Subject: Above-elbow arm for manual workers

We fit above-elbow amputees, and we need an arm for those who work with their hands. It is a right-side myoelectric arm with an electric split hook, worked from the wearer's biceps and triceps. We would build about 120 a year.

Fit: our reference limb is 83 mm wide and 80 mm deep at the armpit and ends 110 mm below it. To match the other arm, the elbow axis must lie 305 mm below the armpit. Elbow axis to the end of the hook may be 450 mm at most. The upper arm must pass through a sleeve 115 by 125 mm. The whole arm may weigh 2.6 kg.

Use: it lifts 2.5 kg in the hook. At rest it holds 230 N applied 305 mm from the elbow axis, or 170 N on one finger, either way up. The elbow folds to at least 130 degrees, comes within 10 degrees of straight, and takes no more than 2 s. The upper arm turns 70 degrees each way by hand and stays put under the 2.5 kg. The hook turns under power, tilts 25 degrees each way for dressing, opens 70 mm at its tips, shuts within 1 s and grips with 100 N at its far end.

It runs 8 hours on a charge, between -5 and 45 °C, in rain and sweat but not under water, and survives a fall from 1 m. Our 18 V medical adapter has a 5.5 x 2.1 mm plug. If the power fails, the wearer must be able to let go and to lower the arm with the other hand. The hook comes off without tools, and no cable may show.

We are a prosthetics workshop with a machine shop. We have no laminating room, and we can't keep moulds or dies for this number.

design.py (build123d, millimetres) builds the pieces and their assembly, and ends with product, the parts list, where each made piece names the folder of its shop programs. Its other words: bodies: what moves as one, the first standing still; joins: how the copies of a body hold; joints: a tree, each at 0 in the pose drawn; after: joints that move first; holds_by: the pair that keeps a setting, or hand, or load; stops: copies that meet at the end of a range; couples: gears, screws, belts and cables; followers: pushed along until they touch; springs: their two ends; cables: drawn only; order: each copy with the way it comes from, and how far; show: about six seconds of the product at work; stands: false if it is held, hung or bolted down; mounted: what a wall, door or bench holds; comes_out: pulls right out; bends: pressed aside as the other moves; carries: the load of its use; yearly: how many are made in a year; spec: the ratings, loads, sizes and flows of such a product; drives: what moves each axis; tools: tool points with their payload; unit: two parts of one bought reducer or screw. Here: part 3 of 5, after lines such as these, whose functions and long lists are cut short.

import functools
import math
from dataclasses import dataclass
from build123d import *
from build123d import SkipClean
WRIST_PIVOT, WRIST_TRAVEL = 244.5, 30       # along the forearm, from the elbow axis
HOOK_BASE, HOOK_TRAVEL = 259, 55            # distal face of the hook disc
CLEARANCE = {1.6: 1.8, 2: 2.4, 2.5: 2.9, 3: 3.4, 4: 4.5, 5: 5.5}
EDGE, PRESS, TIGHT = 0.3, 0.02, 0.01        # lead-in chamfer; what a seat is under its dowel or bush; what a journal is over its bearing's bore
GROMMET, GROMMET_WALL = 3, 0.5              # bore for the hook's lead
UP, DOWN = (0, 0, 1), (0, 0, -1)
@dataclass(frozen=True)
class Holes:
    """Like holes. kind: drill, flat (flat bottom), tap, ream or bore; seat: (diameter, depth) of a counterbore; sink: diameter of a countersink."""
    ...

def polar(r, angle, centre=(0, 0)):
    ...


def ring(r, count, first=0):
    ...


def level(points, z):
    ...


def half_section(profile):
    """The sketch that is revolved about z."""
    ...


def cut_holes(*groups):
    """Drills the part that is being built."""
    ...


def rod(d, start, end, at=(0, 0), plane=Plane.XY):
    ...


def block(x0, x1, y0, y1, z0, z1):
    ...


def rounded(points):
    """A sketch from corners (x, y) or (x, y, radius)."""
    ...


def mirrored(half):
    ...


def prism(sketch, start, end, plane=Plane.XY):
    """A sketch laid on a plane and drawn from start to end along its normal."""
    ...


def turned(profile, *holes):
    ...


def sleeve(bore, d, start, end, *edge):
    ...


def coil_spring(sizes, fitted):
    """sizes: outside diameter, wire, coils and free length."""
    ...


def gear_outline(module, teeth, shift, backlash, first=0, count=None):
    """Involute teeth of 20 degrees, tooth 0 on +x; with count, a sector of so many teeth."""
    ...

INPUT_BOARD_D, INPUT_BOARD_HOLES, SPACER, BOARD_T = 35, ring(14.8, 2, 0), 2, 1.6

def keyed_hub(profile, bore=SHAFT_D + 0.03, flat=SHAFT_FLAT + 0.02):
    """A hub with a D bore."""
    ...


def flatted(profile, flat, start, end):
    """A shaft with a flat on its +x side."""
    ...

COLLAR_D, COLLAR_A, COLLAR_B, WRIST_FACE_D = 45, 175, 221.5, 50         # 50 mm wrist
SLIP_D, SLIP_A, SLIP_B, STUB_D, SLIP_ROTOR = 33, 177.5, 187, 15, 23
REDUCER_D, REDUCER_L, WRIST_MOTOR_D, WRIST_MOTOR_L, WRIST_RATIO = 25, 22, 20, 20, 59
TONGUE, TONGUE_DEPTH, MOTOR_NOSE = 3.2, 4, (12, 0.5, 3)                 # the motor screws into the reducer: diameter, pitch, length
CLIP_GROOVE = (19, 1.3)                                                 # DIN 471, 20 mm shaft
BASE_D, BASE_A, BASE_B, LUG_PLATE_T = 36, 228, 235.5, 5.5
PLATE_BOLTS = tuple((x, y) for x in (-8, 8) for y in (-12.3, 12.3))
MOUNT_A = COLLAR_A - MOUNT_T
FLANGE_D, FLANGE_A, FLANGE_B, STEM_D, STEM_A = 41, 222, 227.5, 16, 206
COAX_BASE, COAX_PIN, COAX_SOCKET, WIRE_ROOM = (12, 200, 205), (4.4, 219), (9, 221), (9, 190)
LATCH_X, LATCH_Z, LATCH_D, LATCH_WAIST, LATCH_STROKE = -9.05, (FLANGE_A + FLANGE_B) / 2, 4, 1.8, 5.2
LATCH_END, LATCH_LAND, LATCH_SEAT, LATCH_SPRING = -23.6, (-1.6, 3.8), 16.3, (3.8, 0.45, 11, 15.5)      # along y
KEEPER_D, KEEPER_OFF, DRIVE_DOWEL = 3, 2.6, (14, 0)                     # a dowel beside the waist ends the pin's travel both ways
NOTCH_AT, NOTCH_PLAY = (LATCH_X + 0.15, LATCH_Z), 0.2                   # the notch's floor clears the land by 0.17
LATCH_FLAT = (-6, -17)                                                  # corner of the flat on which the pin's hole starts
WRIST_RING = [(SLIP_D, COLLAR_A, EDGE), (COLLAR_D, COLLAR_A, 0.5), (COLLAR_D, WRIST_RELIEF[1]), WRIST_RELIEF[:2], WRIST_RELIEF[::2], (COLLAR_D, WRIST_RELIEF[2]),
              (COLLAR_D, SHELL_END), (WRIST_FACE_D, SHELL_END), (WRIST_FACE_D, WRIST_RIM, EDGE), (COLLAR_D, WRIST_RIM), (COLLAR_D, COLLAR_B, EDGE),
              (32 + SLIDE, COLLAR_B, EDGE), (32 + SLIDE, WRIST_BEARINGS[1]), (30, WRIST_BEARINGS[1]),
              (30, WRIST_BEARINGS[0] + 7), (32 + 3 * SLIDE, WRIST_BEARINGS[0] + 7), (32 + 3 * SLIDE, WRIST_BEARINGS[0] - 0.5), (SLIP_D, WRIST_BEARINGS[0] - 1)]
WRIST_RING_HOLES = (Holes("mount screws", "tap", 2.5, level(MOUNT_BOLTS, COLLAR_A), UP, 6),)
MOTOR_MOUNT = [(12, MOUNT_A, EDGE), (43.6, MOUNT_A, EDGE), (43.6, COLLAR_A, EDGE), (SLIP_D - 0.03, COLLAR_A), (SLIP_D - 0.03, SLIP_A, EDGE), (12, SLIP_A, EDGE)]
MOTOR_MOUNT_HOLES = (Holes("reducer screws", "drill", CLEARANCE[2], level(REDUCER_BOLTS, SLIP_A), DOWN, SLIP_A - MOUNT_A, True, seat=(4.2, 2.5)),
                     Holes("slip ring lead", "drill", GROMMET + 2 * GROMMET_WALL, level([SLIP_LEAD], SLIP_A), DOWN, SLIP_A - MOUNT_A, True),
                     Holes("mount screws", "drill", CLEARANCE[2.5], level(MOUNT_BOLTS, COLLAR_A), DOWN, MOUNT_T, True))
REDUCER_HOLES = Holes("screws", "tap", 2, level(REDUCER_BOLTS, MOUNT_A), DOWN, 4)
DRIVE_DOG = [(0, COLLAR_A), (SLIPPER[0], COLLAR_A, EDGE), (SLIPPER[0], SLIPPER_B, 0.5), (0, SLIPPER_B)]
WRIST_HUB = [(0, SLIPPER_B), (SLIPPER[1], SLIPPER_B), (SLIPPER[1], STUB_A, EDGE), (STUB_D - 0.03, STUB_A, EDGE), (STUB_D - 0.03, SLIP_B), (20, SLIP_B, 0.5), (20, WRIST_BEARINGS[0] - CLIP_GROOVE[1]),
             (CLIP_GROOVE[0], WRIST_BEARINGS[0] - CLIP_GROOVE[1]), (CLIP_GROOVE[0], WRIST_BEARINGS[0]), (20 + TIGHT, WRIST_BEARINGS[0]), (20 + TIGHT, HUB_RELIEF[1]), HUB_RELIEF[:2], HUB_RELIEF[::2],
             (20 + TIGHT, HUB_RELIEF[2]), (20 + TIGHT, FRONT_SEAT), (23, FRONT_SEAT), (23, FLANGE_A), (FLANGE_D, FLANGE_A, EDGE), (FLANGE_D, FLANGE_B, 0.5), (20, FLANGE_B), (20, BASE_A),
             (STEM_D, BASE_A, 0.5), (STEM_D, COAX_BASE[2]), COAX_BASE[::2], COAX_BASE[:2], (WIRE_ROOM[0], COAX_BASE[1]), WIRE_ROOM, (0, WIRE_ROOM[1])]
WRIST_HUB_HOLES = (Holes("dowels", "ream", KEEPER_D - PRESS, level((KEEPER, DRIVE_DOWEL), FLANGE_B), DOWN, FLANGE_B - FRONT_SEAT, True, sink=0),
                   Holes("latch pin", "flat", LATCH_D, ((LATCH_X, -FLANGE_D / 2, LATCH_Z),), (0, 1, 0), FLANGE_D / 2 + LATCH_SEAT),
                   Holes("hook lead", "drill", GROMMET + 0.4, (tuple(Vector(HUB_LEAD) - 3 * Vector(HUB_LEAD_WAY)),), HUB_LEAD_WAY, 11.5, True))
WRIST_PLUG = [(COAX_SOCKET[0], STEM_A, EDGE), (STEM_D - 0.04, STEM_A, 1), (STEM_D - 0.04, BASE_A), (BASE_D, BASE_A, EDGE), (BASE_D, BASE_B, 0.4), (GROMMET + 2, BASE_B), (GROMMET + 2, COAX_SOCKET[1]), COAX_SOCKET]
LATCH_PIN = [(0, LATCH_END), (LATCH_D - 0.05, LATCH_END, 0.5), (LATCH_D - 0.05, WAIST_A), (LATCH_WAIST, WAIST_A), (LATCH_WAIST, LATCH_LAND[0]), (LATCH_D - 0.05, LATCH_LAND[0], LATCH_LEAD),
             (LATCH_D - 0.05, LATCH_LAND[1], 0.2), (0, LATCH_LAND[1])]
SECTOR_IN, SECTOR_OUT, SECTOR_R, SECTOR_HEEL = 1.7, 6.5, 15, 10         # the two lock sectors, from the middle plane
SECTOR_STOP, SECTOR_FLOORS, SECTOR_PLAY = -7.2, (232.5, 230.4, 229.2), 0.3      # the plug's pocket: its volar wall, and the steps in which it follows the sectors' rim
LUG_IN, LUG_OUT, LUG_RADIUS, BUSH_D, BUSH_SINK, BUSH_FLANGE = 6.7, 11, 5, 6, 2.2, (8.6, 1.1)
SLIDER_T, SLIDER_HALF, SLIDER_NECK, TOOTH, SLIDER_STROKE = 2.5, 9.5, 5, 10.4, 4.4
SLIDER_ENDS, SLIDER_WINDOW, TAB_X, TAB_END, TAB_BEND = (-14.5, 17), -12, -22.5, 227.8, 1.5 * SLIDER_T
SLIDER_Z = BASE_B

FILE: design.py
LOCK_SLOT = WRIST_PIVOT - SLIDER_Z - SLIDER_T / 2                       # middle of a slot from the pivot
LOCK_SPRING_Z, LOCK_SPRING_END, LOCK_SPRING_SEAT = 230.2, TAB_X + 0.1, -11
LOCK_SPRING = (3, 0.4, 12, 13.2)                                        # outside, wire, coils, free length
LUG_WINDOW, GUIDE_PLAY = (-10.1, 14.9), 0.1
# Between the sectors, two fences under the hook disc swing inside two posts on the lug plate, and hide the hook's lead at every tilt
FENCE, FENCE_POST = (5.5, 9.8, 3.2), (10.2, 12.2, 3, 1.9)               # fence: inner face, radius about the pivot, thickness; post: from and to x, thickness, height over the pivot
DISC_D, DISC_T, BOSS_HALF, BOSS_T = 50, 4, 15, 6.5
DISC_A = HOOK_BASE - DISC_T
SECTOR_BOLTS, DISC_LEAD, BASE_SCREW_U = (-4, 7), (1.5, 0), 3.5
LUG_TOP, FLANGE_ROOM = BASE_B + LUG_PLATE_T, WRIST_PIVOT - BUSH_FLANGE[0] / 2 - 0.3
WRIST_PLUG_HOLES = (Holes("lug plate screws", "tap", 2.5, level(PLATE_BOLTS, BASE_B), DOWN, BASE_B - BASE_A, True),
                    Holes("drive dowel", "flat", KEEPER_D + 0.05, level([DRIVE_DOWEL], BASE_A), UP, 3.2, sink=KEEPER_D + 2 * EDGE),
                    Holes("lock spring", "flat", 3.2, ((-BASE_D / 2, 0, LOCK_SPRING_Z),), (1, 0, 0), BASE_D / 2 + LOCK_SPRING_SEAT))
LUG_PLATE_HOLES = (Holes("screws", "drill", CLEARANCE[2.5], level(PLATE_BOLTS, LUG_TOP), DOWN, LUG_PLATE_T, True),
                   Holes("pivot", "ream", BUSH_D, ((0, -LUG_OUT, WRIST_PIVOT),), (0, 1, 0), 2 * LUG_OUT, True, sink=0))
PIVOT_BUSH = [(CLEARANCE[3], SECTOR_OUT - BUSH_SINK), (BUSH_D - 0.04, SECTOR_OUT - BUSH_SINK, EDGE), (BUSH_D - 0.04, LUG_OUT + 0.1), (BUSH_FLANGE[0], LUG_OUT + 0.1),
              (BUSH_FLANGE[0], LUG_OUT + 0.1 + BUSH_FLANGE[1], 0.5), (CLEARANCE[3], LUG_OUT + 0.1 + BUSH_FLANGE[1])]


def make_wrist_ring():
    return turned(WRIST_RING, *WRIST_RING_HOLES)


def make_motor_mount():
    return turned(MOTOR_MOUNT, *MOTOR_MOUNT_HOLES)


def bend_room():
    return rounded(mirrored([(-26, SLIDER_NECK + 0.3), (-15, SLIDER_NECK + 0.3, 2.2)]))


def sector_rooms():
    """Each step of the plug's pocket, with its floor."""
    rooms = []
    for top, floor in zip((BASE_B, *SECTOR_FLOORS), SECTOR_FLOORS):
        reach = math.sqrt((SECTOR_R + SECTOR_PLAY) ** 2 - (WRIST_PIVOT - top) ** 2) + 0.2
        with BuildSketch() as sketch:
            add(rounded(mirrored([(x, SECTOR_OUT + 0.7, 1.6) for x in (max(-reach, SECTOR_STOP), reach)])))
            if -reach < SECTOR_STOP:
                with Locations(*((SECTOR_STOP + 1.6, side * SECTOR_OUT) for side in (-1, 1))):
                    Circle(1.6)                                                 # corner reliefs
        rooms.append((sketch.sketch, floor))
    return rooms


def slider_guide():
    guide, neck = SLIDER_HALF + 0.25, SLIDER_NECK + 0.3
    return rounded(mirrored([(24, guide), (SLIDER_ENDS[0], guide, 1.7), (SLIDER_ENDS[0], neck), (-24, neck)]))


def flange_rooms():
    """Beside each lug, for the flange of its bush."""
    return [rounded([(-side * 4.9, side * 22), (-side * 4.9, side * LUG_OUT, 2.1), (side * 4.9, side * LUG_OUT, 2.1), (side * 4.9, side * 22)]) for side in (-1, 1)]


def make_wrist_hub():
    with BuildPart() as hub:
        revolve(half_section(WRIST_HUB), Axis.Z)
        add(block(-FLANGE_D / 2, LATCH_FLAT[0], -FLANGE_D / 2, LATCH_FLAT[1], FLANGE_A, FLANGE_B), mode=Mode.SUBTRACT)
        cut_holes(*WRIST_HUB_HOLES)
    return hub.part


def make_drive_dog():
    with BuildPart() as dog:
        revolve(half_section(DRIVE_DOG), Axis.Z)
        add(block(-TONGUE / 2, TONGUE / 2, -6, 6, COLLAR_A, COLLAR_A + TONGUE_DEPTH), mode=Mode.SUBTRACT)
    return dog.part


def make_wrist_plug():
    with BuildPart() as plug:
        revolve(half_section(WRIST_PLUG), Axis.Z)
        add([prism(bend_room(), SLIDER_Z - TAB_BEND, BASE_B), *(prism(room, floor, BASE_B) for room, floor in sector_rooms())], mode=Mode.SUBTRACT)
        with BuildSketch(Plane.XZ):                                             # the notch for the latch pin
            with Locations(NOTCH_AT):
                SlotCenterToCenter(NOTCH_PLAY, LATCH_D, rotation=90)
        extrude(amount=STEM_D, both=True, mode=Mode.SUBTRACT)
        cut_holes(*WRIST_PLUG_HOLES)
    return plug.part


def make_latch_pin():
    return turned(LATCH_PIN)


def make_latch_spring():
    return coil_spring(LATCH_SPRING, LATCH_SEAT - LATCH_LAND[1])


def make_coaxial_plug():
    d, start, end = COAX_BASE
    return turned([(0, start), (d - 0.04, start, EDGE), (d - 0.04, end), (COAX_PIN[0], end), (*COAX_PIN, 1), (0, COAX_PIN[1])])


def make_coaxial_socket():
    d, end = COAX_SOCKET
    return turned([(COAX_PIN[0] + 0.04, STEM_A, 0.5), (d - 0.04, STEM_A), (d - 0.04, end, EDGE), (0, end), (0, COAX_PIN[1] + 0.5), (COAX_PIN[0] + 0.04, COAX_PIN[1] + 0.5)])


def make_lug_plate():
    with BuildPart() as plate:
        add(rod(BASE_D, BASE_B, LUG_TOP))
        add(prism(slider_guide(), BASE_B, SLIDER_Z + SLIDER_T + GUIDE_PLAY), mode=Mode.SUBTRACT)
        add([prism(room, FLANGE_ROOM, LUG_TOP) for room in flange_rooms()], mode=Mode.SUBTRACT)
        for side in (-1, 1):
            with BuildSketch(Plane.XZ.offset(side * LUG_IN)):
                with Locations((0, WRIST_PIVOT)):
                    Circle(LUG_RADIUS)
                    Rectangle(2 * LUG_RADIUS, WRIST_PIVOT - LUG_TOP, align=(Align.CENTER, Align.MAX))
            extrude(amount=side * (LUG_OUT - LUG_IN))
        with BuildSketch(Plane.XY.offset(BASE_B)):
            with Locations((sum(LUG_WINDOW) / 2, 0)):
                Rectangle(LUG_WINDOW[1] - LUG_WINDOW[0], 2 * LUG_IN)
            with Locations(*((x, side * (LUG_IN - 0.6)) for x in (LUG_WINDOW[0] + 1.5, LUG_WINDOW[1] - 1.5) for side in (-1, 1))):
                Circle(1.6)                                                     # corner reliefs
        extrude(amount=LUG_PLATE_T, mode=Mode.SUBTRACT)
        (near, far, thick, high), roof = FENCE_POST, SLIDER_Z + SLIDER_T + GUIDE_PLAY
        add([block(near, LUG_WINDOW[1] + 0.5, -thick / 2, thick / 2, roof, LUG_TOP), *(block(*ends, -thick / 2, thick / 2, roof, WRIST_PIVOT + high) for ends in ((near, far), (-far, -near)))])
        cut_holes(*LUG_PLATE_HOLES)
    return plate.part


def sector_holes(side):
    top, mid = DISC_A - WRIST_PIVOT, side * (SECTOR_IN + SECTOR_OUT) / 2
    return (Holes("pivot screw", "tap", 3, ((0, 0, side * SECTOR_OUT),), (0, 0, -side), SECTOR_OUT - SECTOR_IN, True, seat=(BUSH_D, BUSH_SINK)),
            Holes("disc screws", "tap", 2.5, tuple((x, top, mid) for x in SECTOR_BOLTS), (0, -1, 0), 5.2))


def lock_sector(side):
    """About the pivot, x dorsal and y distal. At one end of the travel its ear lands on the lug plate, at the other its heel on the wall of the plug's pocket."""
    top, drop = DISC_A - WRIST_PIVOT, WRIST_PIVOT - LUG_TOP
    ear = [Vector(x, -drop).rotate(Axis.Z, -WRIST_TRAVEL) for x in (-11.6, -6)]
    heel = [Vector(SECTOR_STOP, y).rotate(Axis.Z, WRIST_TRAVEL) for y in (-6, -20)]
    with BuildPart() as sector:
        with BuildSketch(Plane.XY.offset(side * SECTOR_IN)) as sketch:
            Circle(SECTOR_R)
            add(rounded([(0, 0), *((p.X, p.Y) for p in heel), (20, -20), polar(20, 15)]), mode=Mode.INTERSECT)
            Circle(SECTOR_HEEL)
            add(rounded([(-10, top), *((p.X, p.Y) for p in ear), polar(SECTOR_HEEL, 0), polar(SECTOR_R, 15), (10, top)]))
            for corner in (heel[0], polar(SECTOR_HEEL, 170)):
                fillet(sketch.vertices().sort_by_distance(corner)[0], 1.05)
            for angle in (-WRIST_TRAVEL, 0, WRIST_TRAVEL):
                with Locations(Rot(0, 0, angle) * Pos(TOOTH + 4.9, -LOCK_SLOT)):
                    SlotCenterToCenter(10, SLIDER_T + 0.1, mode=Mode.SUBTRACT)
        extrude(amount=side * (SECTOR_OUT - SECTOR_IN))
        cut_holes(*sector_holes(side))
    return sector.part


def make_lateral_lock_sector():
    return lock_sector(1)


def make_medial_lock_sector():
    return lock_sector(-1)


def make_pivot_bush():
    return turned(PIVOT_BUSH)


def slider_outline(tab_end):
    """The slider in the flat, its neck running out to tab_end."""
    half = [(SLIDER_ENDS[1], SLIDER_HALF, 5), (SLIDER_ENDS[0], SLIDER_HALF, 2), (SLIDER_ENDS[0], SLIDER_NECK), (tab_end, SLIDER_NECK)]
    with BuildSketch() as sketch:
        add(rounded(mirrored(half)))
        with Locations(((SLIDER_WINDOW + TOOTH) / 2, 0)):
            RectangleRounded(TOOTH - SLIDER_WINDOW, 2 * SECTOR_OUT + 1, 0.5, mode=Mode.SUBTRACT)
    return sketch.sketch


def make_lock_slider():
    bend = (TAB_X + TAB_BEND, SLIDER_Z - TAB_BEND)
    with BuildPart() as slider:
        add(prism(slider_outline(bend[0]), SLIDER_Z, SLIDER_Z + SLIDER_T))
        with BuildSketch(Plane.XZ):
            with Locations(bend):
                Circle(TAB_BEND + SLIDER_T)
                Circle(TAB_BEND, mode=Mode.SUBTRACT)
                Rectangle(8, 8, align=(Align.MAX, Align.MIN), mode=Mode.INTERSECT)
            with Locations((TAB_X, bend[1])):
                Rectangle(SLIDER_T, bend[1] - TAB_END, align=Align.MAX)
        extrude(amount=SLIDER_NECK, both=True)
    return slider.part


def make_lock_spring():
    return coil_spring(LOCK_SPRING, LOCK_SPRING_SEAT - LOCK_SPRING_END)


def make_slip_ring_stator():
    return sleeve(SLIP_ROTOR + 0.1, SLIP_D - 0.04, SLIP_A, SLIP_B - 0.5)


def make_slip_ring_rotor():
    return sleeve(STUB_D, SLIP_ROTOR, SLIP_A + 2, SLIP_B)


def make_wrist_reducer():
    end = MOUNT_A - REDUCER_L
    return turned([(MOTOR_NOSE[0], end), (REDUCER_D, end, 0.5), (REDUCER_D, MOUNT_A), (11.98, MOUNT_A), (11.98, MOUNT_A + 2), (6.1, MOUNT_A + 2), (6.1, end + 4), (MOTOR_NOSE[0], end + 4)],
                  REDUCER_HOLES)


def make_wrist_reducer_input():
    end = MOUNT_A - REDUCER_L
    return keyed_hub([(0, end + 4), (6, end + 4), (6, end + 9), (0, end + 9)], 3, 1.2)


def make_wrist_reducer_output():
    with BuildPart() as output:
        add(rod(6, MOUNT_A - REDUCER_L + 9.5, COLLAR_A + TONGUE_DEPTH - 0.5))
        add([block(*sorted((side * (TONGUE / 2 - 0.03), side * 4)), -4, 4, COLLAR_A - 0.5, COLLAR_A + TONGUE_DEPTH) for side in (-1, 1)], mode=Mode.SUBTRACT)
    return output.part


def make_wrist_motor_stator():
    end = MOUNT_A - REDUCER_L
    return turned([(0, end - WRIST_MOTOR_L), (WRIST_MOTOR_D, end - WRIST_MOTOR_L, 0.5), (WRIST_MOTOR_D, end), (MOTOR_NOSE[0], end), (MOTOR_NOSE[0], end + MOTOR_NOSE[2]),
                   (3.1, end + MOTOR_NOSE[2]), (3.1, end - 1), (13.6, end - 1), (13.6, end - 16), (0, end - 16)])


def make_wrist_motor_rotor():
    end = MOUNT_A - REDUCER_L
    return flatted([(0, end - 15.5), (13, end - 15.5), (13, end - 1.5), (2.97, end - 1.5), (2.97, end + 8.5, 0.2), (0, end + 8.5)], 1.18, end + 3.5, end + 9)


def make_circlip():
    """DIN 471, 20 x 1.2."""
    with BuildPart() as clip:
        with BuildSketch():
            Circle(11.6)
            Circle(CLIP_GROOVE[0] / 2, mode=Mode.SUBTRACT)
            Rectangle(14, 2.5, align=(Align.MIN, Align.CENTER), mode=Mode.SUBTRACT)
        extrude(amount=-1.2)
    return clip.part


BODY_L, BODY_HALF, BASE_HALF, BODY_WALL, BODY_EDGE = 66, 26, 19, 3, 1.5
LID_OUT, LID_IN, FLOOR_IN, FLOOR_OUT = -15.5, -12, 7.5, 10.5
BODY_MID = (LID_OUT + FLOOR_OUT) / 2
TAPER = (5, 23)                                 # the sides widen between these
FINGER_Y, FINGER_PIVOT = 7.5, (52, 7.5)
SECTOR_GEARS, SECTOR_SHIFT, SECTOR_FACE = (0.8, 12, 44), 0.4, 8         # module, pinion and wheel teeth
SPUR_GEARS, SPUR_SHIFT, SPUR_A, SPUR_B = (0.6, 14, 40), 0.25, 13.2, 18.2
BACKLASH, MESH_ANGLE, GEARBOX_ANGLE, GEARBOX_RATIO = 0.05, 215, 192, 64
PINION_AT = polar(SECTOR_GEARS[0] * sum(SECTOR_GEARS[1:]) / 2, MESH_ANGLE, FINGER_PIVOT)
GEARBOX_AT = polar(SPUR_GEARS[0] * sum(SPUR_GEARS[1:]) / 2, GEARBOX_ANGLE, PINION_AT)
MOTOR_AT, HOOK_MOTOR_D, HOOK_MOTOR_L, GEARBOX_D = (19, 10.65), 16, 32, 19          # 19.4 between the pulleys suits a belt of 44 teeth
HOOK_MOTOR_HOLES = Holes("screws", "tap", 1.6, level(ring(5.5, 2), LID_IN), UP, 2.8)
GEARBOX_A, GEARBOX_B, MOTOR_NOTCH = -8, 12.5, (4.2, 11.5)               # the gearbox's faces; width and reach of the way for the motor's lead
CARRIER = (14, 0.5, 7)                                                  # its last planet carrier: diameter, from, to
GEARBOX_HOLES = Holes("screws", "tap", 2, level(ring(6.5, 3, 20), GEARBOX_A), UP, 4.5)
HOOK_MOTOR_BOLTS = tuple((MOTOR_AT[0] + x, MOTOR_AT[1] + y) for x, y, _ in HOOK_MOTOR_HOLES.points)
PULLEY_TEETH, PULLEY_A, PULLEY_B, BELT = (14, 22), -21, -16, (3, 0.6, 1.5)      # on motor and gearbox; the belt's width, back and pitch (1.5GT)
PULLEYS = tuple(round(teeth * BELT[2] / math.pi - 0.46, 2) for teeth in PULLEY_TEETH)
PULLEY_FLAT, SET_SCREWS = 0.5, (2, 3)                                   # flat on both shafts; lengths of the set screws
BUSH, BUSH_LIP = (6, 8, 4), (10, 1)                                     # thin-walled flanged bush
TRAIN_A, TRAIN_B = LID_IN + BUSH_LIP[1] + 0.1, FLOOR_IN - BUSH_LIP[1] - 0.1
HEXAGON, CLIP_NECK = 5, (3.2, 0.65)                                     # DIN 6799 3.2
LID_BOLTS, LID_DOWELS, LID_DOWEL = ((29.5, 20), (33.6, -20), (48.5, -19.5), (61.5, -19.5)), ((34.2, 21), (28.9, -20.6)), 2.5
BLOCK_A, BLOCK_BOSS, BLOCK_ARM, BLOCK_BOLT_U, BLOCK_BOLT_SPAN = 37, 56.2, -11.2, 41, 14
# The gear case is shut: the moving finger's hub is a drum that turns in silicone grease between two rubber cords and two washers of soft closed-cell foam.
# Each washer presses with 9 N, and the pair drags less than 0.15 N m. Each dome stands on a gasket of the same foam, and three screws hold it down.
# The seams of lid, anchor block and disc and the heads of the case's screws are bedded in silicone sealant
HUB_DRUM, DRUM_GAP, LEVER_HALF, BAFFLE_X, BAFFLE_END = 18, 0.25, 6.5, 44, 13.4
CORD_D, CORD_SQUEEZE, CORD_ANGLES, HUB_SEAL_T = 2.5, 0.3, (127, 292), 1.5
CORDS = tuple(polar((HUB_DRUM + CORD_D) / 2 - CORD_SQUEEZE, angle, FINGER_PIVOT) for angle in CORD_ANGLES)
GASKET_T, GASKET_GAP, PIVOT_LUG = 1.5, 1, (12, 2.5)                     # a lug on each dome covers the finger's pivot
# Safety release: the gearbox, with the backstop in it, stands on a lock wheel that a sprung bolt keeps from turning. Lifting the lever draws the bolt, and the finger swings free.
# The lever stays up on its heel until it is pushed down. Bolt, slots, heel and pin run in PTFE grease, which the O-ring keeps in the bolt's guide.
# At full grip the bolt bears 155 N and is drawn with 60, which is 20 to 25 N on the lever's thumb tab.
BOLT_Y, BOLT_Z, BOLT_D, BOLT_STEM, BOLT_STROKE = -14.2, -9.2, 4, 2.5, 3.2
BOLT_TIP, BOLT_BLADE, BOLT_GROOVE, BOLT_SHOULDER, BOLT_SEAT = GEARBOX_AT[0] + 5.9, (-0.3, 1.7, 3.5), (2.4, 46, 47.3), 50, 63       # blade: its two flanks from the bolt's axis, and its length
BOLT_SPRING, BOLT_RING, BOLT_TANG, WHEEL_SPIGOT, LOCK_SLOTS = (3.8, 0.45, 14, 21), (2.5, 1), 1.5, 8, 3
LEVER_T, LEVER_END, LEVER_W, LEVER_EARS, LEVER_PIN_D = 4, 52.5, 12, (-2.8, 2.2), 1.5
LEVER_PIN, LEVER_LIFT, LEVER_UNDER, EAR_ROOT = BODY_L + LEVER_T / 2, 90, LID_OUT - 0.1, BOLT_Z - 2.3
THUMB_TAB = (8.5, 2, BODY_HALF + BOLT_Y + 5)                            # width, thickness and reach: it stands 5 past the body's side
LARGE_DOME, SMALL_DOME, DOME_WALL = (28, 50, 48, 32, 15), (29, 41, 43, -26.5, 9), 1.6       # centre x, length, width, top z, edge radius
DOME_CORNERS, DOME_RIM = (23, 15), 0.8                                  # the rim is at the small dome's foot
LARGE_DOME_BOLTS, LARGE_DOME_SEAT = ((45.3, 10.3), (7.8, 7)), 20        # screwed from outside, on its medial side
DOME_TIE, DOME_INSERT, TIE_BOSS = (24.5, -19.5), (3, 4), (5.4, 8.5)     # on its lateral side a long screw from the lid draws an insert: diameter and length, and those of its boss
SMALL_DOME_BOLTS, SMALL_DOME_SEAT = ((18.5, 2), (40, 9), (40.5, -7)), -24.3
DOME_LEDGES, LEDGE_IN = ((24.5, 38, 1), (19.5, 38.5, -1)), 15.3         # from, to and side: here the small dome's foot and gasket cover the lid's screws, and seal inside them
HOOK_BOARD_D, HOOK_BOARD_Z, HOOK_BOARD_HOLES, HOOK_LEAD = 33, 25, ring(11.5, 2), (11.3, 1.2)
HOOK_PLUGS = {"supply": (0, 14, 90), "motor": (0, -13.5, 270)}
FINGER_D, FINGER_ROOT, FINGER_FLAT, LINING_T = 9, 57, 1.2, 1.5
FINGER_PIN, FINGER_PIN_X = (2.5, 16), 61.5      # the plain shank is bonded into its socket, and a cross pin clocks it
FINGER_RUNS, FINGER_BENDS = (20, 9.8, 2.3, 6), ((40, 18), (40, 36), (128, 23.5))   # straights; bends as angle and radius
TIP_D, TAPER_FROM = 6.2, 0.45                   # the finger thins to its tip from this share of the last bend
COLLAR_AF, COLLAR_L = 12, 11
FINGER_GRIP = FINGER_D / 2 - FINGER_FLAT + LINING_T                     # centre of a finger's hook from the middle plane
FINGER_SWING = (FINGER_BENDS[0][1] + FINGER_BENDS[1][1]) * (1 - math.cos(math.radians(FINGER_BENDS[0][0]))) + FINGER_RUNS[1] * math.sin(math.radians(FINGER_BENDS[0][0]))
FINGER_TWIST = math.degrees(math.asin((FINGER_Y - FINGER_GRIP) / FINGER_SWING))

HOOK_DISC_HOLES = (Holes("sector screws", "drill", CLEARANCE[2.5], level([(x, side * (SECTOR_IN + SECTOR_OUT) / 2) for x in SECTOR_BOLTS for side in (-1, 1)], HOOK_BASE + BOSS_T), DOWN,
                         DISC_T + BOSS_T, True, seat=(5, BOSS_T + 0.4)),
                   Holes("hook lead", "drill", GROMMET + 2 * GROMMET_WALL, level([DISC_LEAD], HOOK_BASE + BOSS_T), DOWN, DISC_T + BOSS_T, True),
                   *(Holes("body screw", "tap", 3, ((-BODY_MID, side * (BOSS_HALF - 0.03), HOOK_BASE + BASE_SCREW_U),), (0, -side, 0), 6.8) for side in (-1, 1)))
BLOCK_BOLTS = tuple(BODY_MID + side * BLOCK_BOLT_SPAN / 2 for side in (-1, 1))
HOOK_BODY_HOLES = (Holes("bush seats", "ream", BUSH[1] - PRESS, level((FINGER_PIVOT, PINION_AT), FLOOR_IN), UP, FLOOR_OUT - FLOOR_IN, True),
                   Holes("gearbox nose", "bore", GEARBOX_D + 0.05, level([GEARBOX_AT], FLOOR_IN), UP, FLOOR_OUT - FLOOR_IN, True, sink=0),
                   Holes("motor", "drill", HOOK_MOTOR_D + 0.5, level([MOTOR_AT], FLOOR_IN), UP, FLOOR_OUT - FLOOR_IN, True),
                   Holes("dome screws", "tap", 2, level(LARGE_DOME_BOLTS, FLOOR_OUT), DOWN, FLOOR_OUT - FLOOR_IN, True),
                   Holes("dome tie", "drill", CLEARANCE[2], level([DOME_TIE], FLOOR_IN), UP, FLOOR_OUT - FLOOR_IN, True),
                   Holes("hook lead", "drill", GROMMET + 2 * GROMMET_WALL, level([HOOK_LEAD], FLOOR_IN), UP, FLOOR_OUT - FLOOR_IN, True),
                   Holes("lid screws", "tap", 2.5, level(LID_BOLTS[:2], LID_IN), UP, 5.5),
                   Holes("lid dowels", "ream", LID_DOWEL - TIGHT, level(LID_DOWELS, LID_IN), UP, 4.8, sink=0),
                   Holes("block screws", "drill", CLEARANCE[2.5], tuple((BLOCK_BOLT_U, -BODY_HALF, z) for z in BLOCK_BOLTS), (0, 1, 0), BODY_WALL, True, seat=(5.2, 1.1)),
                   Holes("finger pin", "flat", FINGER_PIN[0] + 0.05, ((FINGER_PIN_X, -FINGER_Y, FLOOR_IN),), UP, 2.2),
                   *(Holes("base screw", "drill", 3.2, ((BASE_SCREW_U, side * BASE_HALF, BODY_MID),), (0, -side, 0), BASE_HALF - BOSS_HALF, True) for side in (-1, 1)))
HOOK_LID_HOLES = (Holes("bush seats", "ream", BUSH[1] - PRESS, level((FINGER_PIVOT, PINION_AT), LID_IN), DOWN, LID_IN - LID_OUT, True),
                  Holes("motor pilot", "ream", 5, level([MOTOR_AT], LID_IN), DOWN, LID_IN - LID_OUT, True),
                  Holes("lock wheel", "ream", WHEEL_SPIGOT, level([GEARBOX_AT], LID_IN), DOWN, LID_IN - LID_OUT, True),
                  Holes("dowels", "ream", LID_DOWEL + PRESS, level(LID_DOWELS, LID_IN), DOWN, LID_IN - LID_OUT, True),
                  Holes("motor screws", "drill", CLEARANCE[1.6], level(HOOK_MOTOR_BOLTS, LID_OUT), UP, LID_IN - LID_OUT, True, seat=(3.3, 1.7)),
                  Holes("lid screws", "drill", CLEARANCE[2.5], level(LID_BOLTS, LID_OUT), UP, LID_IN - LID_OUT, True, seat=(5, 1.6)),
                  Holes("dome tie", "drill", CLEARANCE[2], level([DOME_TIE], LID_OUT), UP, LID_IN - LID_OUT, True, seat=(4.2, 2.1)),
                  Holes("dome screws", "tap", 2, level(SMALL_DOME_BOLTS, LID_OUT), UP, LID_IN - LID_OUT, True))
CORD_HOLES = [Holes("sealing cord", "flat", CORD_D - 0.1, level([p], LID_IN), UP, FLOOR_IN - LID_IN) for p in CORDS]
ANCHOR_BLOCK_HOLES = (Holes("finger", "bore", FINGER_D + PRESS, ((BODY_L, -FINGER_Y, 0),), (-1, 0, 0), BODY_L - FINGER_ROOT),
                      Holes("finger pin", "ream", FINGER_PIN[0] - PRESS, ((FINGER_PIN_X, -FINGER_Y, FLOOR_IN - 0.15),), DOWN, FINGER_PIN[1] - 2),
                      Holes("block screws", "tap", 2.5, tuple((BLOCK_BOLT_U, BODY_WALL - BODY_HALF, z) for z in BLOCK_BOLTS), (0, 1, 0), 5),
                      Holes("lid screws", "tap", 2.5, level(LID_BOLTS[2:], LID_IN), UP, 5.5),
                      Holes("release bolt", "flat", BOLT_D, ((BLOCK_A, BOLT_Y, BOLT_Z),), (1, 0, 0), BOLT_SEAT - BLOCK_A, sink=BOLT_D + 2 * EDGE),
                      Holes("bolt's stem", "drill", BOLT_STEM + 0.1, ((BODY_L, BOLT_Y, BOLT_Z),), (-1, 0, 0), BODY_L - BOLT_SEAT, True))
SECTOR_HUB_HOLES = (Holes("pivot pin", "ream", BUSH[0] - PRESS, ((0, 0, TRAIN_B),), DOWN, TRAIN_B - TRAIN_A, True),
                    Holes("finger", "bore", FINGER_D + PRESS, ((BODY_L - FINGER_PIVOT[0], 0, 0),), (-1, 0, 0), BODY_L - FINGER_ROOT),
                    Holes("finger pin", "ream", FINGER_PIN[0] - PRESS, ((FINGER_PIN_X - FINGER_PIVOT[0], 0, TRAIN_B),), DOWN, TRAIN_B - TRAIN_A, True))

LOCK_WHEEL = [(3, LID_OUT + 0.2), (WHEEL_SPIGOT - 0.04, LID_OUT + 0.2, EDGE), (WHEEL_SPIGOT - 0.04, LID_IN), (GEARBOX_D, LID_IN), (GEARBOX_D, GEARBOX_A), (7, GEARBOX_A), (7, GEARBOX_A - 1.2), (3, GEARBOX_A - 1.2)]
LOCK_WHEEL_HOLES = Holes("gearbox screws", "drill", CLEARANCE[2], level([p[:2] for p in GEARBOX_HOLES.points], LID_IN), UP, GEARBOX_A - LID_IN, True, seat=(4.2, 2.1))
TANG_A, BOLT_END = BODY_L - BOLT_STROKE - 0.4, LEVER_PIN + 1.6
RELEASE_BOLT = [(0, BOLT_TIP), (BOLT_D - 0.05, BOLT_TIP, 0.2), (BOLT_D - 0.05, BOLT_GROOVE[1]), BOLT_GROOVE[:2], BOLT_GROOVE[::2], (BOLT_D - 0.05, BOLT_GROOVE[2]), (BOLT_D - 0.05, BOLT_SHOULDER),
                (BOLT_STEM, BOLT_SHOULDER), (BOLT_STEM, BOLT_END, EDGE), (0, BOLT_END)]
BOLT_PIN_HOLE = Holes("lever pin", "drill", LEVER_PIN_D + 0.05, ((0, -BOLT_TANG / 2, LEVER_PIN),), (0, 1, 0), BOLT_TANG, True)
LEVER_PIN_HOLE = Holes("pin", "drill", LEVER_PIN_D, ((LEVER_PIN, LEVER_EARS[1], BOLT_Z),), (0, -1, 0), LEVER_EARS[1] - LEVER_EARS[0], True)
PINION_TIP = SECTOR_GEARS[0] * (SECTOR_GEARS[1] + 2 + 2 * SECTOR_SHIFT)
WHEEL_TIP = SPUR_GEARS[0] * (SPUR_GEARS[2] + 2 - 2 * SPUR_SHIFT)
SECTOR_TIP = SECTOR_GEARS[0] * (SECTOR_GEARS[2] + 2 - 2 * SECTOR_SHIFT)
SECTOR_TEETH = (18, 10)                         # first tooth from the finger, and how many
JOURNAL = BUSH[0] - 0.03
PINION_SHAFT = [(0, LID_OUT + 0.3), (JOURNAL, LID_OUT + 0.3, EDGE), (JOURNAL, TRAIN_A), (PINION_TIP, TRAIN_A), (PINION_TIP, TRAIN_A + SECTOR_FACE + 0.5), (7.6, TRAIN_A + SECTOR_FACE + 0.5),
                (7.6, TRAIN_B), (JOURNAL, TRAIN_B), (JOURNAL, SPUR_B + 0.05), (CLIP_NECK[0], SPUR_B + 0.05), (CLIP_NECK[0], SPUR_B + 0.05 + CLIP_NECK[1]), (4.5, SPUR_B + 0.05 + CLIP_NECK[1]),
                (4.5, SPUR_B + 2, EDGE), (0, SPUR_B + 2)]
PIVOT_PIN = [(0, LID_OUT + 1), (JOURNAL, LID_OUT + 1, EDGE), (JOURNAL, TRAIN_A), (BUSH[0], TRAIN_A), (BUSH[0], TRAIN_B), (JOURNAL, TRAIN_B), (JOURNAL, FLOOR_OUT - 0.5, EDGE), (0, FLOOR_OUT - 0.5)]
FINGER_COLLAR = [(FINGER_D + 0.05, 0), (COLLAR_AF - 0.4, 0), (COLLAR_AF - 0.4, 4), (14, 4.7), (14, COLLAR_L - 2.4), (10.4, COLLAR_L), (FINGER_D + 0.05, COLLAR_L)]


def make_hook_disc():
    x0, x1, half = -FLOOR_IN + 0.05, -LID_IN - 0.1, BOSS_HALF - 0.03
    with BuildPart() as disc:
        add(rod(DISC_D, DISC_A, HOOK_BASE))
        chamfer(disc.edges().filter_by(GeomType.CIRCLE), 0.5)
        add(prism(rounded([(x0, -half, 1), (x1, -half, 1), (x1, half, 1), (x0, half, 1)]), HOOK_BASE, HOOK_BASE + BOSS_T))
        chamfer(disc.faces().sort_by(Axis.Z)[-1].edges(), 0.5)
        (inner, radius, thick), top = FENCE, DISC_A - WRIST_PIVOT + 1
        rim = [polar(radius, angle) for angle in (-25, -3, 19, 40)]
        fence = [(inner, rim[0][1]), *rim, (rim[-1][0], top), (inner, top)]
        for side in (-1, 1):
            add(prism(rounded([(side * x, WRIST_PIVOT + y) for x, y in fence][::side]), -thick / 2, thick / 2, Plane.XZ))
        cut_holes(*HOOK_DISC_HOLES)
    return disc.part


def body_outline():
    return rounded(mirrored([(0, BASE_HALF), (TAPER[0] + 2.5, BASE_HALF, 6), (TAPER[1], BODY_HALF, 14), (BODY_L, BODY_HALF, 3)]))


def cavity_outline(start, end, grow=0.0):
    inside = BODY_HALF - BODY_WALL + grow
    return mirrored([(start, BOSS_HALF + grow), (TAPER[0] + 1.5, BOSS_HALF + grow, 2), (TAPER[1] - 0.5, inside, 6), (end, inside)])


def finger_gate():
    """The opening in the medial wall, through which the moving finger swings."""
    back = polar(LEVER_HALF + 0.6, HOOK_TRAVEL + 90, FINGER_PIVOT)
    return [back, polar(30, HOOK_TRAVEL, back), (BODY_L + 10, 36), (BODY_L + 10, 10)]


def hook_cavity(past):
    """Milled right through; the disc's boss shuts it behind. A boss on each wall carries the lid, and a baffle reaches in to the finger's hub."""
    walls, bosses, inside = cavity_outline(-past, BODY_L + past), [], BODY_HALF - BODY_WALL
    for (x0, y0), (x1, _) in zip(LID_BOLTS, LID_DOWELS):
        left, right, face, wall = min(x0 - 2.8, x1 - 2.5), max(x0 + 2.8, x1 + 2.5), y0 - math.copysign(2.6, y0), math.copysign(inside, y0)
        bosses.append([(left, wall, 2.2), (left, face, 2.5), (right, face, 3.2), (right, wall, 2.2)])
    back = finger_gate()[0]
    baffle = [(BAFFLE_X, inside, 2.2), (BAFFLE_X, BAFFLE_END), (back[0], BAFFLE_END), back, polar((inside - back[1]) / math.sin(math.radians(HOOK_TRAVEL)), HOOK_TRAVEL, back)]
    with BuildSketch() as sketch:
        add(rounded((walls[:3] + bosses[0] + baffle + walls[3:5] + bosses[1][::-1] + walls[5:])[::-1]))
        with Locations(FINGER_PIVOT):
            Circle(HUB_DRUM / 2 + DRUM_GAP)
    return sketch.sketch


def motor_notch():
    width, reach = MOTOR_NOTCH
    with BuildSketch() as sketch:
        with Locations((MOTOR_AT[0] + (reach - width / 2) / 2, MOTOR_AT[1])):
            SlotCenterToCenter(reach - width / 2, width)
    return sketch.sketch


def make_hook_body():
    with BuildPart() as body:
        add(prism(body_outline(), LID_OUT, FLOOR_OUT))
        fillet(body.edges().filter_by(Plane.XY).filter_by(lambda e: 0.1 < e.center().X < BODY_L - 0.1 and abs(e.center().Y) > 18 or e.center().X > 1 and e.center().Z > 0), BODY_EDGE)
        add(prism(hook_cavity(5), LID_IN, FLOOR_IN), mode=Mode.SUBTRACT)
        add(prism(rounded(cavity_outline(-5, BODY_L + 5)), LID_OUT, LID_IN), mode=Mode.SUBTRACT)
        add(prism(rounded(finger_gate()), LID_OUT, FLOOR_IN), mode=Mode.SUBTRACT)
        add(prism(motor_notch(), FLOOR_IN, FLOOR_OUT), mode=Mode.SUBTRACT)
        cut_holes(*HOOK_BODY_HOLES, CORD_HOLES[0])
    return body.part


def make_hook_lid():
    with BuildPart() as lid:
        with BuildSketch(Plane.XY.offset(LID_OUT)):
            add(rounded(cavity_outline(0.1, BODY_L + 5, -0.15)))
            with Locations((0.25, 0)):
                add(rounded(finger_gate()))
            add(body_outline(), mode=Mode.INTERSECT)
        extrude(amount=LID_IN - LID_OUT)
        cut_holes(*HOOK_LID_HOLES)
    return lid.part


def block_outline():
    wall, face, nose = BODY_WALL - BODY_HALF, FINGER_PIVOT[1] - LEVER_HALF - 0.5, CORDS[1][0] - CORD_D / 2 - 0.8
    with BuildSketch() as sketch:
        add(rounded([(BLOCK_A, wall, 2.4), (BODY_L, wall), (BODY_L, face), (nose, face), (nose, -3.6, 1.5), (BLOCK_BOSS, -6.5, 2.2), (BLOCK_BOSS, BLOCK_ARM, 2.2), (BLOCK_A + 3, BLOCK_ARM), (BLOCK_A, BLOCK_ARM - 0.4)]))
        with Locations(FINGER_PIVOT):
            Circle(HUB_DRUM / 2 + DRUM_GAP, mode=Mode.SUBTRACT)
    return sketch.sketch


def make_anchor_block():
    with BuildPart() as part:
        add(prism(block_outline(), LID_IN, FLOOR_IN - 0.15))
        cut_holes(*ANCHOR_BLOCK_HOLES, CORD_HOLES[1])
    return part.part


def make_lock_wheel():
    """Its slots lie along the bolt, which passes beside the axis."""
    flanks = [BOLT_Y - GEARBOX_AT[1] + y for y in BOLT_BLADE[:2]]
    with BuildPart() as wheel:
        revolve(half_section(LOCK_WHEEL), Axis.Z)
        with BuildSketch(Plane.XY.offset(LID_IN)):
            with PolarLocations(0, LOCK_SLOTS), Locations((BOLT_TIP - GEARBOX_AT[0] + 4, sum(flanks) / 2)):
                SlotCenterToCenter(8, flanks[1] - flanks[0] + 0.1)
        extrude(amount=GEARBOX_A - LID_IN, mode=Mode.SUBTRACT)
        cut_holes(LOCK_WHEEL_HOLES)
    return wheel.part


def make_release_bolt():
    """Along z, which is the hook's x; its x points away from the gearbox's face."""
    near, far, length = BOLT_BLADE
    with BuildPart() as bolt:
        revolve(half_section(RELEASE_BOLT), Axis.Z)
        with BuildSketch(Plane.XY.offset(BOLT_TIP)):
            Circle(BOLT_D)
            with Locations((BOLT_Z - GEARBOX_A + 0.15, near)):
                Rectangle(BOLT_D, far - near, align=Align.MIN, mode=Mode.SUBTRACT)
        extrude(amount=length, mode=Mode.SUBTRACT)
        with BuildSketch(Plane.XY.offset(TANG_A)):
            Circle(BOLT_D)
            Rectangle(BOLT_D, BOLT_TANG, mode=Mode.SUBTRACT)
        extrude(amount=BOLT_END - TANG_A, mode=Mode.SUBTRACT)
        cut_holes(BOLT_PIN_HOLE)
    return bolt.part


def lever_outline():
    """From the side (x, z): the heel above the pin is the cam, and the long leg lies on the lid."""
    front, heel, under = BODY_L + LEVER_T, BOLT_Z + LEVER_T / 2 + BOLT_STROKE, LEVER_UNDER
    return rounded([(BODY_L, heel, 1), (BODY_L, under), (LEVER_END + 1.5, under), (LEVER_END, under - 1.5), (LEVER_END, under - LEVER_T, 0.8), (front, under - LEVER_T, 0.8), (front, heel, 1)])


def ear_room():
    """From above (x, y): what is taken from the short leg, so that two ears stay."""
    with BuildSketch() as sketch:
        with Locations((LEVER_PIN, 0)):
            Rectangle(LEVER_T + 4, LEVER_W + 4)
            with Locations((0, sum(LEVER_EARS) / 2)):
                Rectangle(LEVER_T + 2, LEVER_EARS[1] - LEVER_EARS[0], mode=Mode.SUBTRACT)
            Rectangle(LEVER_T + 3, BOLT_TANG + 0.1)
    return sketch.sketch


def make_release_lever():
    width, thick, reach = THUMB_TAB
    back = LEVER_UNDER - LEVER_T
    with BuildPart() as lever:
        add(prism(lever_outline(), -LEVER_W / 2, LEVER_W / 2, Plane.XZ))
        with BuildSketch(Plane.XZ.offset(LEVER_W / 2)):
            with Locations((LEVER_END, back)):
                RectangleRounded(width, thick, 0.8, align=Align.MIN)
        extrude(amount=reach - LEVER_W / 2)
        chamfer(lever.faces().sort_by(Axis.Y)[0].edges(), 0.5)
        add(prism(ear_room(), EAR_ROOT, 0), mode=Mode.SUBTRACT)
        cut_holes(LEVER_PIN_HOLE)
    return lever.part


def make_release_spring():
    return coil_spring(BOLT_SPRING, BOLT_SEAT - BOLT_SHOULDER)


def make_pivot_pin():
    return turned(PIVOT_PIN)


def make_hub_seal():
    return sleeve(BUSH_LIP[0] + 0.2, HUB_DRUM, 0, HUB_SEAL_T)


def hub_lever():
    with BuildSketch() as sketch:
        Circle(HUB_DRUM / 2)
        Rectangle(BODY_L - FINGER_PIVOT[0], 2 * LEVER_HALF, align=(Align.MIN, Align.CENTER))
        fillet(sketch.vertices().filter_by(lambda v: 1 < v.X < HUB_DRUM / 2), 3.2)
    return sketch.sketch


def sector_blank():
    """The sector before its teeth are cut: it ends in the middle of a gap on each side, and narrows toward the drum to clear the cords."""
    first, count = SECTOR_TEETH
    step = 360 / SECTOR_GEARS[2]
    ends, root = ((first - 0.5) * step, (first + count - 0.5) * step), SECTOR_TIP / 2 - 3 * SECTOR_GEARS[0]
    with BuildSketch() as sketch:
        Circle(SECTOR_TIP / 2)
        add(rounded([polar(5, sum(ends) / 2), polar(root, ends[0]), polar(30, ends[0]), polar(30, sum(ends) / 2), polar(30, ends[1]), polar(root, ends[1])]), mode=Mode.INTERSECT)
        add(hub_lever())
        fillet(sketch.vertices().filter_by(lambda v: v.X < -1 and math.hypot(v.X, v.Y) < HUB_DRUM / 2 + 0.1), 2.1)
    return sketch.sketch


def make_sector_hub():
    module, _, teeth = SECTOR_GEARS
    with BuildPart() as hub:
        with BuildSketch(Plane.XY.offset(TRAIN_A)):
            add(sector_blank())
            add(gear_outline(module, teeth, -SECTOR_SHIFT, BACKLASH), mode=Mode.INTERSECT)
        extrude(amount=SECTOR_FACE)
        add(prism(hub_lever(), TRAIN_A, TRAIN_B))
        cut_holes(*SECTOR_HUB_HOLES)
    return hub.part


def make_pinion_shaft():
    module, teeth, _ = SECTOR_GEARS
    with BuildPart() as shaft:
        revolve(half_section(PINION_SHAFT), Axis.Z)
        with BuildSketch(Plane.XY.offset(TRAIN_A)):
            Circle(8)
            add(gear_outline(module, teeth, SECTOR_SHIFT, BACKLASH), mode=Mode.SUBTRACT)
        extrude(amount=SECTOR_FACE + 0.5, mode=Mode.SUBTRACT)
        with BuildSketch(Plane.XY.offset(SPUR_A)):
            Circle(4)
            RegularPolygon((HEXAGON - 0.07) / 2, 6, major_radius=False, mode=Mode.SUBTRACT)
        extrude(amount=SPUR_B + 0.05 - SPUR_A, mode=Mode.SUBTRACT)
    return shaft.part


def make_spur_wheel():
    module, _, teeth = SPUR_GEARS
    with BuildPart() as wheel:
        with BuildSketch(Plane.XY.offset(SPUR_A)):
            add(gear_outline(module, teeth, -SPUR_SHIFT, BACKLASH))
            RegularPolygon(HEXAGON / 2, 6, major_radius=False, mode=Mode.SUBTRACT)
        extrude(amount=SPUR_B - SPUR_A)
    return wheel.part


def pulley_hole(seat):
    return Holes("set screw", "tap", 2, ((seat / 2, 0, (PULLEY_A + PULLEY_B) / 2),), (-1, 0, 0), seat / 2 - 0.5, True)


def timing_pulley(k, flanges):
    with BuildPart() as pulley:
        with BuildSketch(Plane.XY.offset(PULLEY_A)):
            Circle(PULLEYS[k] / 2)
            with PolarLocations(PULLEYS[k] / 2 - 0.15, PULLEY_TEETH[k]):
                Circle(0.45, mode=Mode.SUBTRACT)
        extrude(amount=PULLEY_B - PULLEY_A)
        for z in flanges:
            add(rod(PULLEYS[k] + 1.4, z, z + 0.7))
        add(rod(2, PULLEY_A, PULLEY_B), mode=Mode.SUBTRACT)
        cut_holes(pulley_hole(PULLEYS[k]))
    return pulley.part


def make_motor_pulley():
    """Without flanges: the belt is walked on over it."""
    return timing_pulley(0, ())


def make_gearbox_pulley():
    return timing_pulley(1, (PULLEY_A, PULLEY_B - 0.7))


def belt_loop(grow):
    (x0, y0), (x1, y1) = MOTOR_AT, GEARBOX_AT
    r0, r1 = PULLEYS[0] / 2 + grow, PULLEYS[1] / 2 + grow
    way, lean = math.degrees(math.atan2(y1 - y0, x1 - x0)), math.degrees(math.acos((r0 - r1) / math.dist(MOTOR_AT, GEARBOX_AT)))
    with BuildSketch() as sketch:
        with BuildLine():
            small = ThreePointArc(*(polar(r0, way + a, MOTOR_AT) for a in (lean, 180, -lean)))
            large = ThreePointArc(*(polar(r1, way + a, GEARBOX_AT) for a in (-lean, 0, lean)))
            Line(small @ 1, large @ 0)
            Line(large @ 1, small @ 0)
        make_face()
    return sketch.sketch


def make_belt():
    """The back of the toothed belt, without its teeth."""
    start = (PULLEY_A + PULLEY_B - BELT[0]) / 2
    with BuildPart() as belt:
        add(prism(belt_loop(BELT[1]), start, start + BELT[0]))
        add(prism(belt_loop(0), start - 1, start + BELT[0] + 1), mode=Mode.SUBTRACT)
    return belt.part


def make_hook_motor():
    end = LID_IN + HOOK_MOTOR_L
    return turned([(2.1, LID_IN - 1), (4.98, LID_IN - 1), (4.98, LID_IN), (HOOK_MOTOR_D, LID_IN), (HOOK_MOTOR_D, end, 0.5), (0, end), (0, end - 5), (12.6, end - 5), (12.6, LID_IN + 4), (2.1, LID_IN + 4)],
                  HOOK_MOTOR_HOLES)


def make_hook_motor_rotor():
    back = LID_IN + HOOK_MOTOR_L - 5.5
    return flatted([(0, PULLEY_A), (1.98, PULLEY_A, 0.2), (1.98, LID_IN + 4.5), (12, LID_IN + 4.5), (12, back), (0, back)], PULLEY_FLAT, PULLEY_A, PULLEY_B)


def make_hook_gearbox():
    return turned([(2.1, GEARBOX_A - 1), (6.98, GEARBOX_A - 1), (6.98, GEARBOX_A), (GEARBOX_D, GEARBOX_A), (GEARBOX_D, GEARBOX_B, 0.5), (5.1, GEARBOX_B), (5.1, CARRIER[2] + 0.1),
                   (CARRIER[0] + 0.2, CARRIER[2] + 0.1), (CARRIER[0] + 0.2, CARRIER[1] - 0.1), (2.1, CARRIER[1] - 0.1)],
                  GEARBOX_HOLES)


def make_hook_gearbox_input():
    return flatted([(0, PULLEY_A), (1.98, PULLEY_A, 0.2), (1.98, 0), (0, 0)], PULLEY_FLAT, PULLEY_A, PULLEY_B)


def make_hook_gearbox_output():
    module, teeth, _ = SPUR_GEARS
    with BuildPart() as output:
        add([rod(*CARRIER), rod(5, CARRIER[2], SPUR_A), prism(gear_outline(module, teeth, SPUR_SHIFT, BACKLASH), SPUR_A - 0.3, SPUR_B + 0.3)])
    return output.part


def make_flanged_bush():
    """The flange's underside is z = 0."""
    bore, d, length = BUSH
    return turned([(bore + 0.02, BUSH_LIP[1] - length), (d, BUSH_LIP[1] - length, EDGE), (d, 0), (BUSH_LIP[0], 0), (BUSH_LIP[0], BUSH_LIP[1]), (bore + 0.02, BUSH_LIP[1], 0.2)])


def dome_body(sizes, foot, inset, corner):
    centre, length, width, top, edge = sizes
    way = math.copysign(1, top)
    with BuildPart() as dome:
        with BuildSketch(Plane.XY.offset(foot - way * bool(inset))):
            with Locations((centre, 0)):
                RectangleRounded(length - 2 * inset, width - 2 * inset, corner - inset)
        extrude(amount=top - foot - way * (inset - bool(inset)))
        fillet(dome.faces().sort_by(Axis.Z)[-1 if way > 0 else 0].edges(), edge - inset)
    return dome.part


def dome_foot(sizes, corner, rim=0.0, ledges=()):
    """What a dome stands on: its wall, a rim round it, ledges inside it, and the lug over the finger's pivot."""
    centre, length, width, *_ = sizes
    with BuildSketch() as sketch:
        with Locations((centre, 0)):
            RectangleRounded(length + 2 * rim, width + 2 * rim, corner + rim)
        with BuildSketch(mode=Mode.SUBTRACT):
            with Locations((centre, 0)):
                RectangleRounded(length - 2 * DOME_WALL, width - 2 * DOME_WALL, corner - DOME_WALL)
            for start, end, side in ledges:
                with Locations(((start + end) / 2, side * (LEDGE_IN + 8))):
                    RectangleRounded(end - start, 16, 4, mode=Mode.SUBTRACT)
        with Locations(FINGER_PIVOT):
            Circle(PIVOT_LUG[0] / 2)
    return sketch.sketch


def make_large_dome():
    """Its bosses bear on the body, and so set the gasket's squeeze; a lip on the tie's boss keeps the gearbox in."""
    posts, foot = [(LARGE_DOME[0] + x, y) for x, y in HOOK_BOARD_HOLES], FLOOR_OUT + GASKET_GAP
    with BuildPart() as dome:
        add(dome_body(LARGE_DOME, foot, 0, DOME_CORNERS[0]))
        with BuildPart(mode=Mode.SUBTRACT):
            add(dome_body(LARGE_DOME, foot, DOME_WALL, DOME_CORNERS[0]))
            add([rod(TIE_BOSS[0] + 0.8, FLOOR_OUT - 2, FLOOR_OUT + TIE_BOSS[1], (DOME_TIE[0], DOME_TIE[1] * k)) for k in (1, 1.15)], mode=Mode.SUBTRACT)
            add(rod(4.4, GEARBOX_B + 0.1, GEARBOX_B + 2.1, polar(GEARBOX_D / 2 + 0.8, -66, GEARBOX_AT)), mode=Mode.SUBTRACT)
            add([rod(6.2, FLOOR_OUT - 2, 40, p) for p in LARGE_DOME_BOLTS] + [rod(5.4, HOOK_BOARD_Z, 40, p) for p in posts], mode=Mode.SUBTRACT)
        add(rod(PIVOT_LUG[0], foot, foot + PIVOT_LUG[1], FINGER_PIVOT))
        add([rod(TIE_BOSS[0], FLOOR_OUT, foot, DOME_TIE), *(rod(4, FLOOR_OUT, foot, p) for p in LARGE_DOME_BOLTS)])
        add([rod(DOME_INSERT[0], FLOOR_OUT, FLOOR_OUT + DOME_INSERT[1], DOME_TIE), rod(CLEARANCE[2], FLOOR_OUT, FLOOR_OUT + TIE_BOSS[1], DOME_TIE)], mode=Mode.SUBTRACT)
        for p in LARGE_DOME_BOLTS:
            add([rod(CLEARANCE[2], FLOOR_OUT, 40, p), rod(4.2, LARGE_DOME_SEAT, 40, p)], mode=Mode.SUBTRACT)
        add([rod(1.75, HOOK_BOARD_Z, HOOK_BOARD_Z + 5.4, p) for p in posts], mode=Mode.SUBTRACT)
    return dome.part


def make_small_dome():
    top, foot = SMALL_DOME[3], LID_OUT - GASKET_GAP
    with BuildPart() as dome:
        add(dome_body(SMALL_DOME, foot, 0, DOME_CORNERS[1]))
        with BuildPart(mode=Mode.SUBTRACT):
            add(dome_body(SMALL_DOME, foot, DOME_WALL, DOME_CORNERS[1]))
            add([rod(6, top, LID_OUT + 2, p) for p in SMALL_DOME_BOLTS], mode=Mode.SUBTRACT)
        add([prism(dome_foot(SMALL_DOME, DOME_CORNERS[1], DOME_RIM, DOME_LEDGES), foot - DOME_WALL, foot), *(rod(6, foot, LID_OUT, p) for p in SMALL_DOME_BOLTS)])
        for p in SMALL_DOME_BOLTS:
            add([rod(CLEARANCE[2], top, LID_OUT, p), rod(4.2, top, SMALL_DOME_SEAT, p)], mode=Mode.SUBTRACT)
    return dome.part


def make_large_dome_gasket():
    with BuildPart() as gasket:
        with BuildSketch():
            add(dome_foot(LARGE_DOME, DOME_CORNERS[0]))
            with Locations(LARGE_DOME_BOLTS[0]):
                Circle(2.1, mode=Mode.SUBTRACT)
        extrude(amount=GASKET_T)
    return gasket.part


def make_small_dome_gasket():
    with BuildPart() as gasket:
        extrude(dome_foot(SMALL_DOME, DOME_CORNERS[1], DOME_RIM, DOME_LEDGES), amount=GASKET_T, dir=UP)
    return gasket.part


def make_hook_board():
    with BuildPart() as board:
        with BuildSketch():
            Circle(HOOK_BOARD_D / 2)
            with Locations(*((x, -y) for x, y in HOOK_BOARD_HOLES)):
                Circle(1.2, mode=Mode.SUBTRACT)
        extrude(amount=BOARD_T)
    return board.part


def finger_path(side):
    """From the root: an S that also leans toward the other finger, then the hook in one plane."""
    at, heading = Vector(FINGER_ROOT, side * FINGER_Y, 0), Vector(1, 0, 0)
    lean = Vector(0, -side * math.sin(math.radians(FINGER_TWIST)), math.cos(math.radians(FINGER_TWIST)))
    axes, edges = (heading.cross(lean), lean.cross(heading), Vector(0, 1, 0)), []
    for k, run in enumerate(FINGER_RUNS):
        edges.append(Edge.make_line(at, at + heading * run))
        at += heading * run
        if k < len(axes):
            angle, radius = FINGER_BENDS[k]
            turn = Axis((0, 0, 0), axes[k])
            spoke = heading.cross(axes[k]) * radius
            edges.append(Edge.make_three_point_arc(*(at - spoke + spoke.rotate(turn, a) for a in (0, angle / 2, angle))))
            at, heading = at - spoke + spoke.rotate(turn, angle), heading.rotate(turn, angle)
    return edges
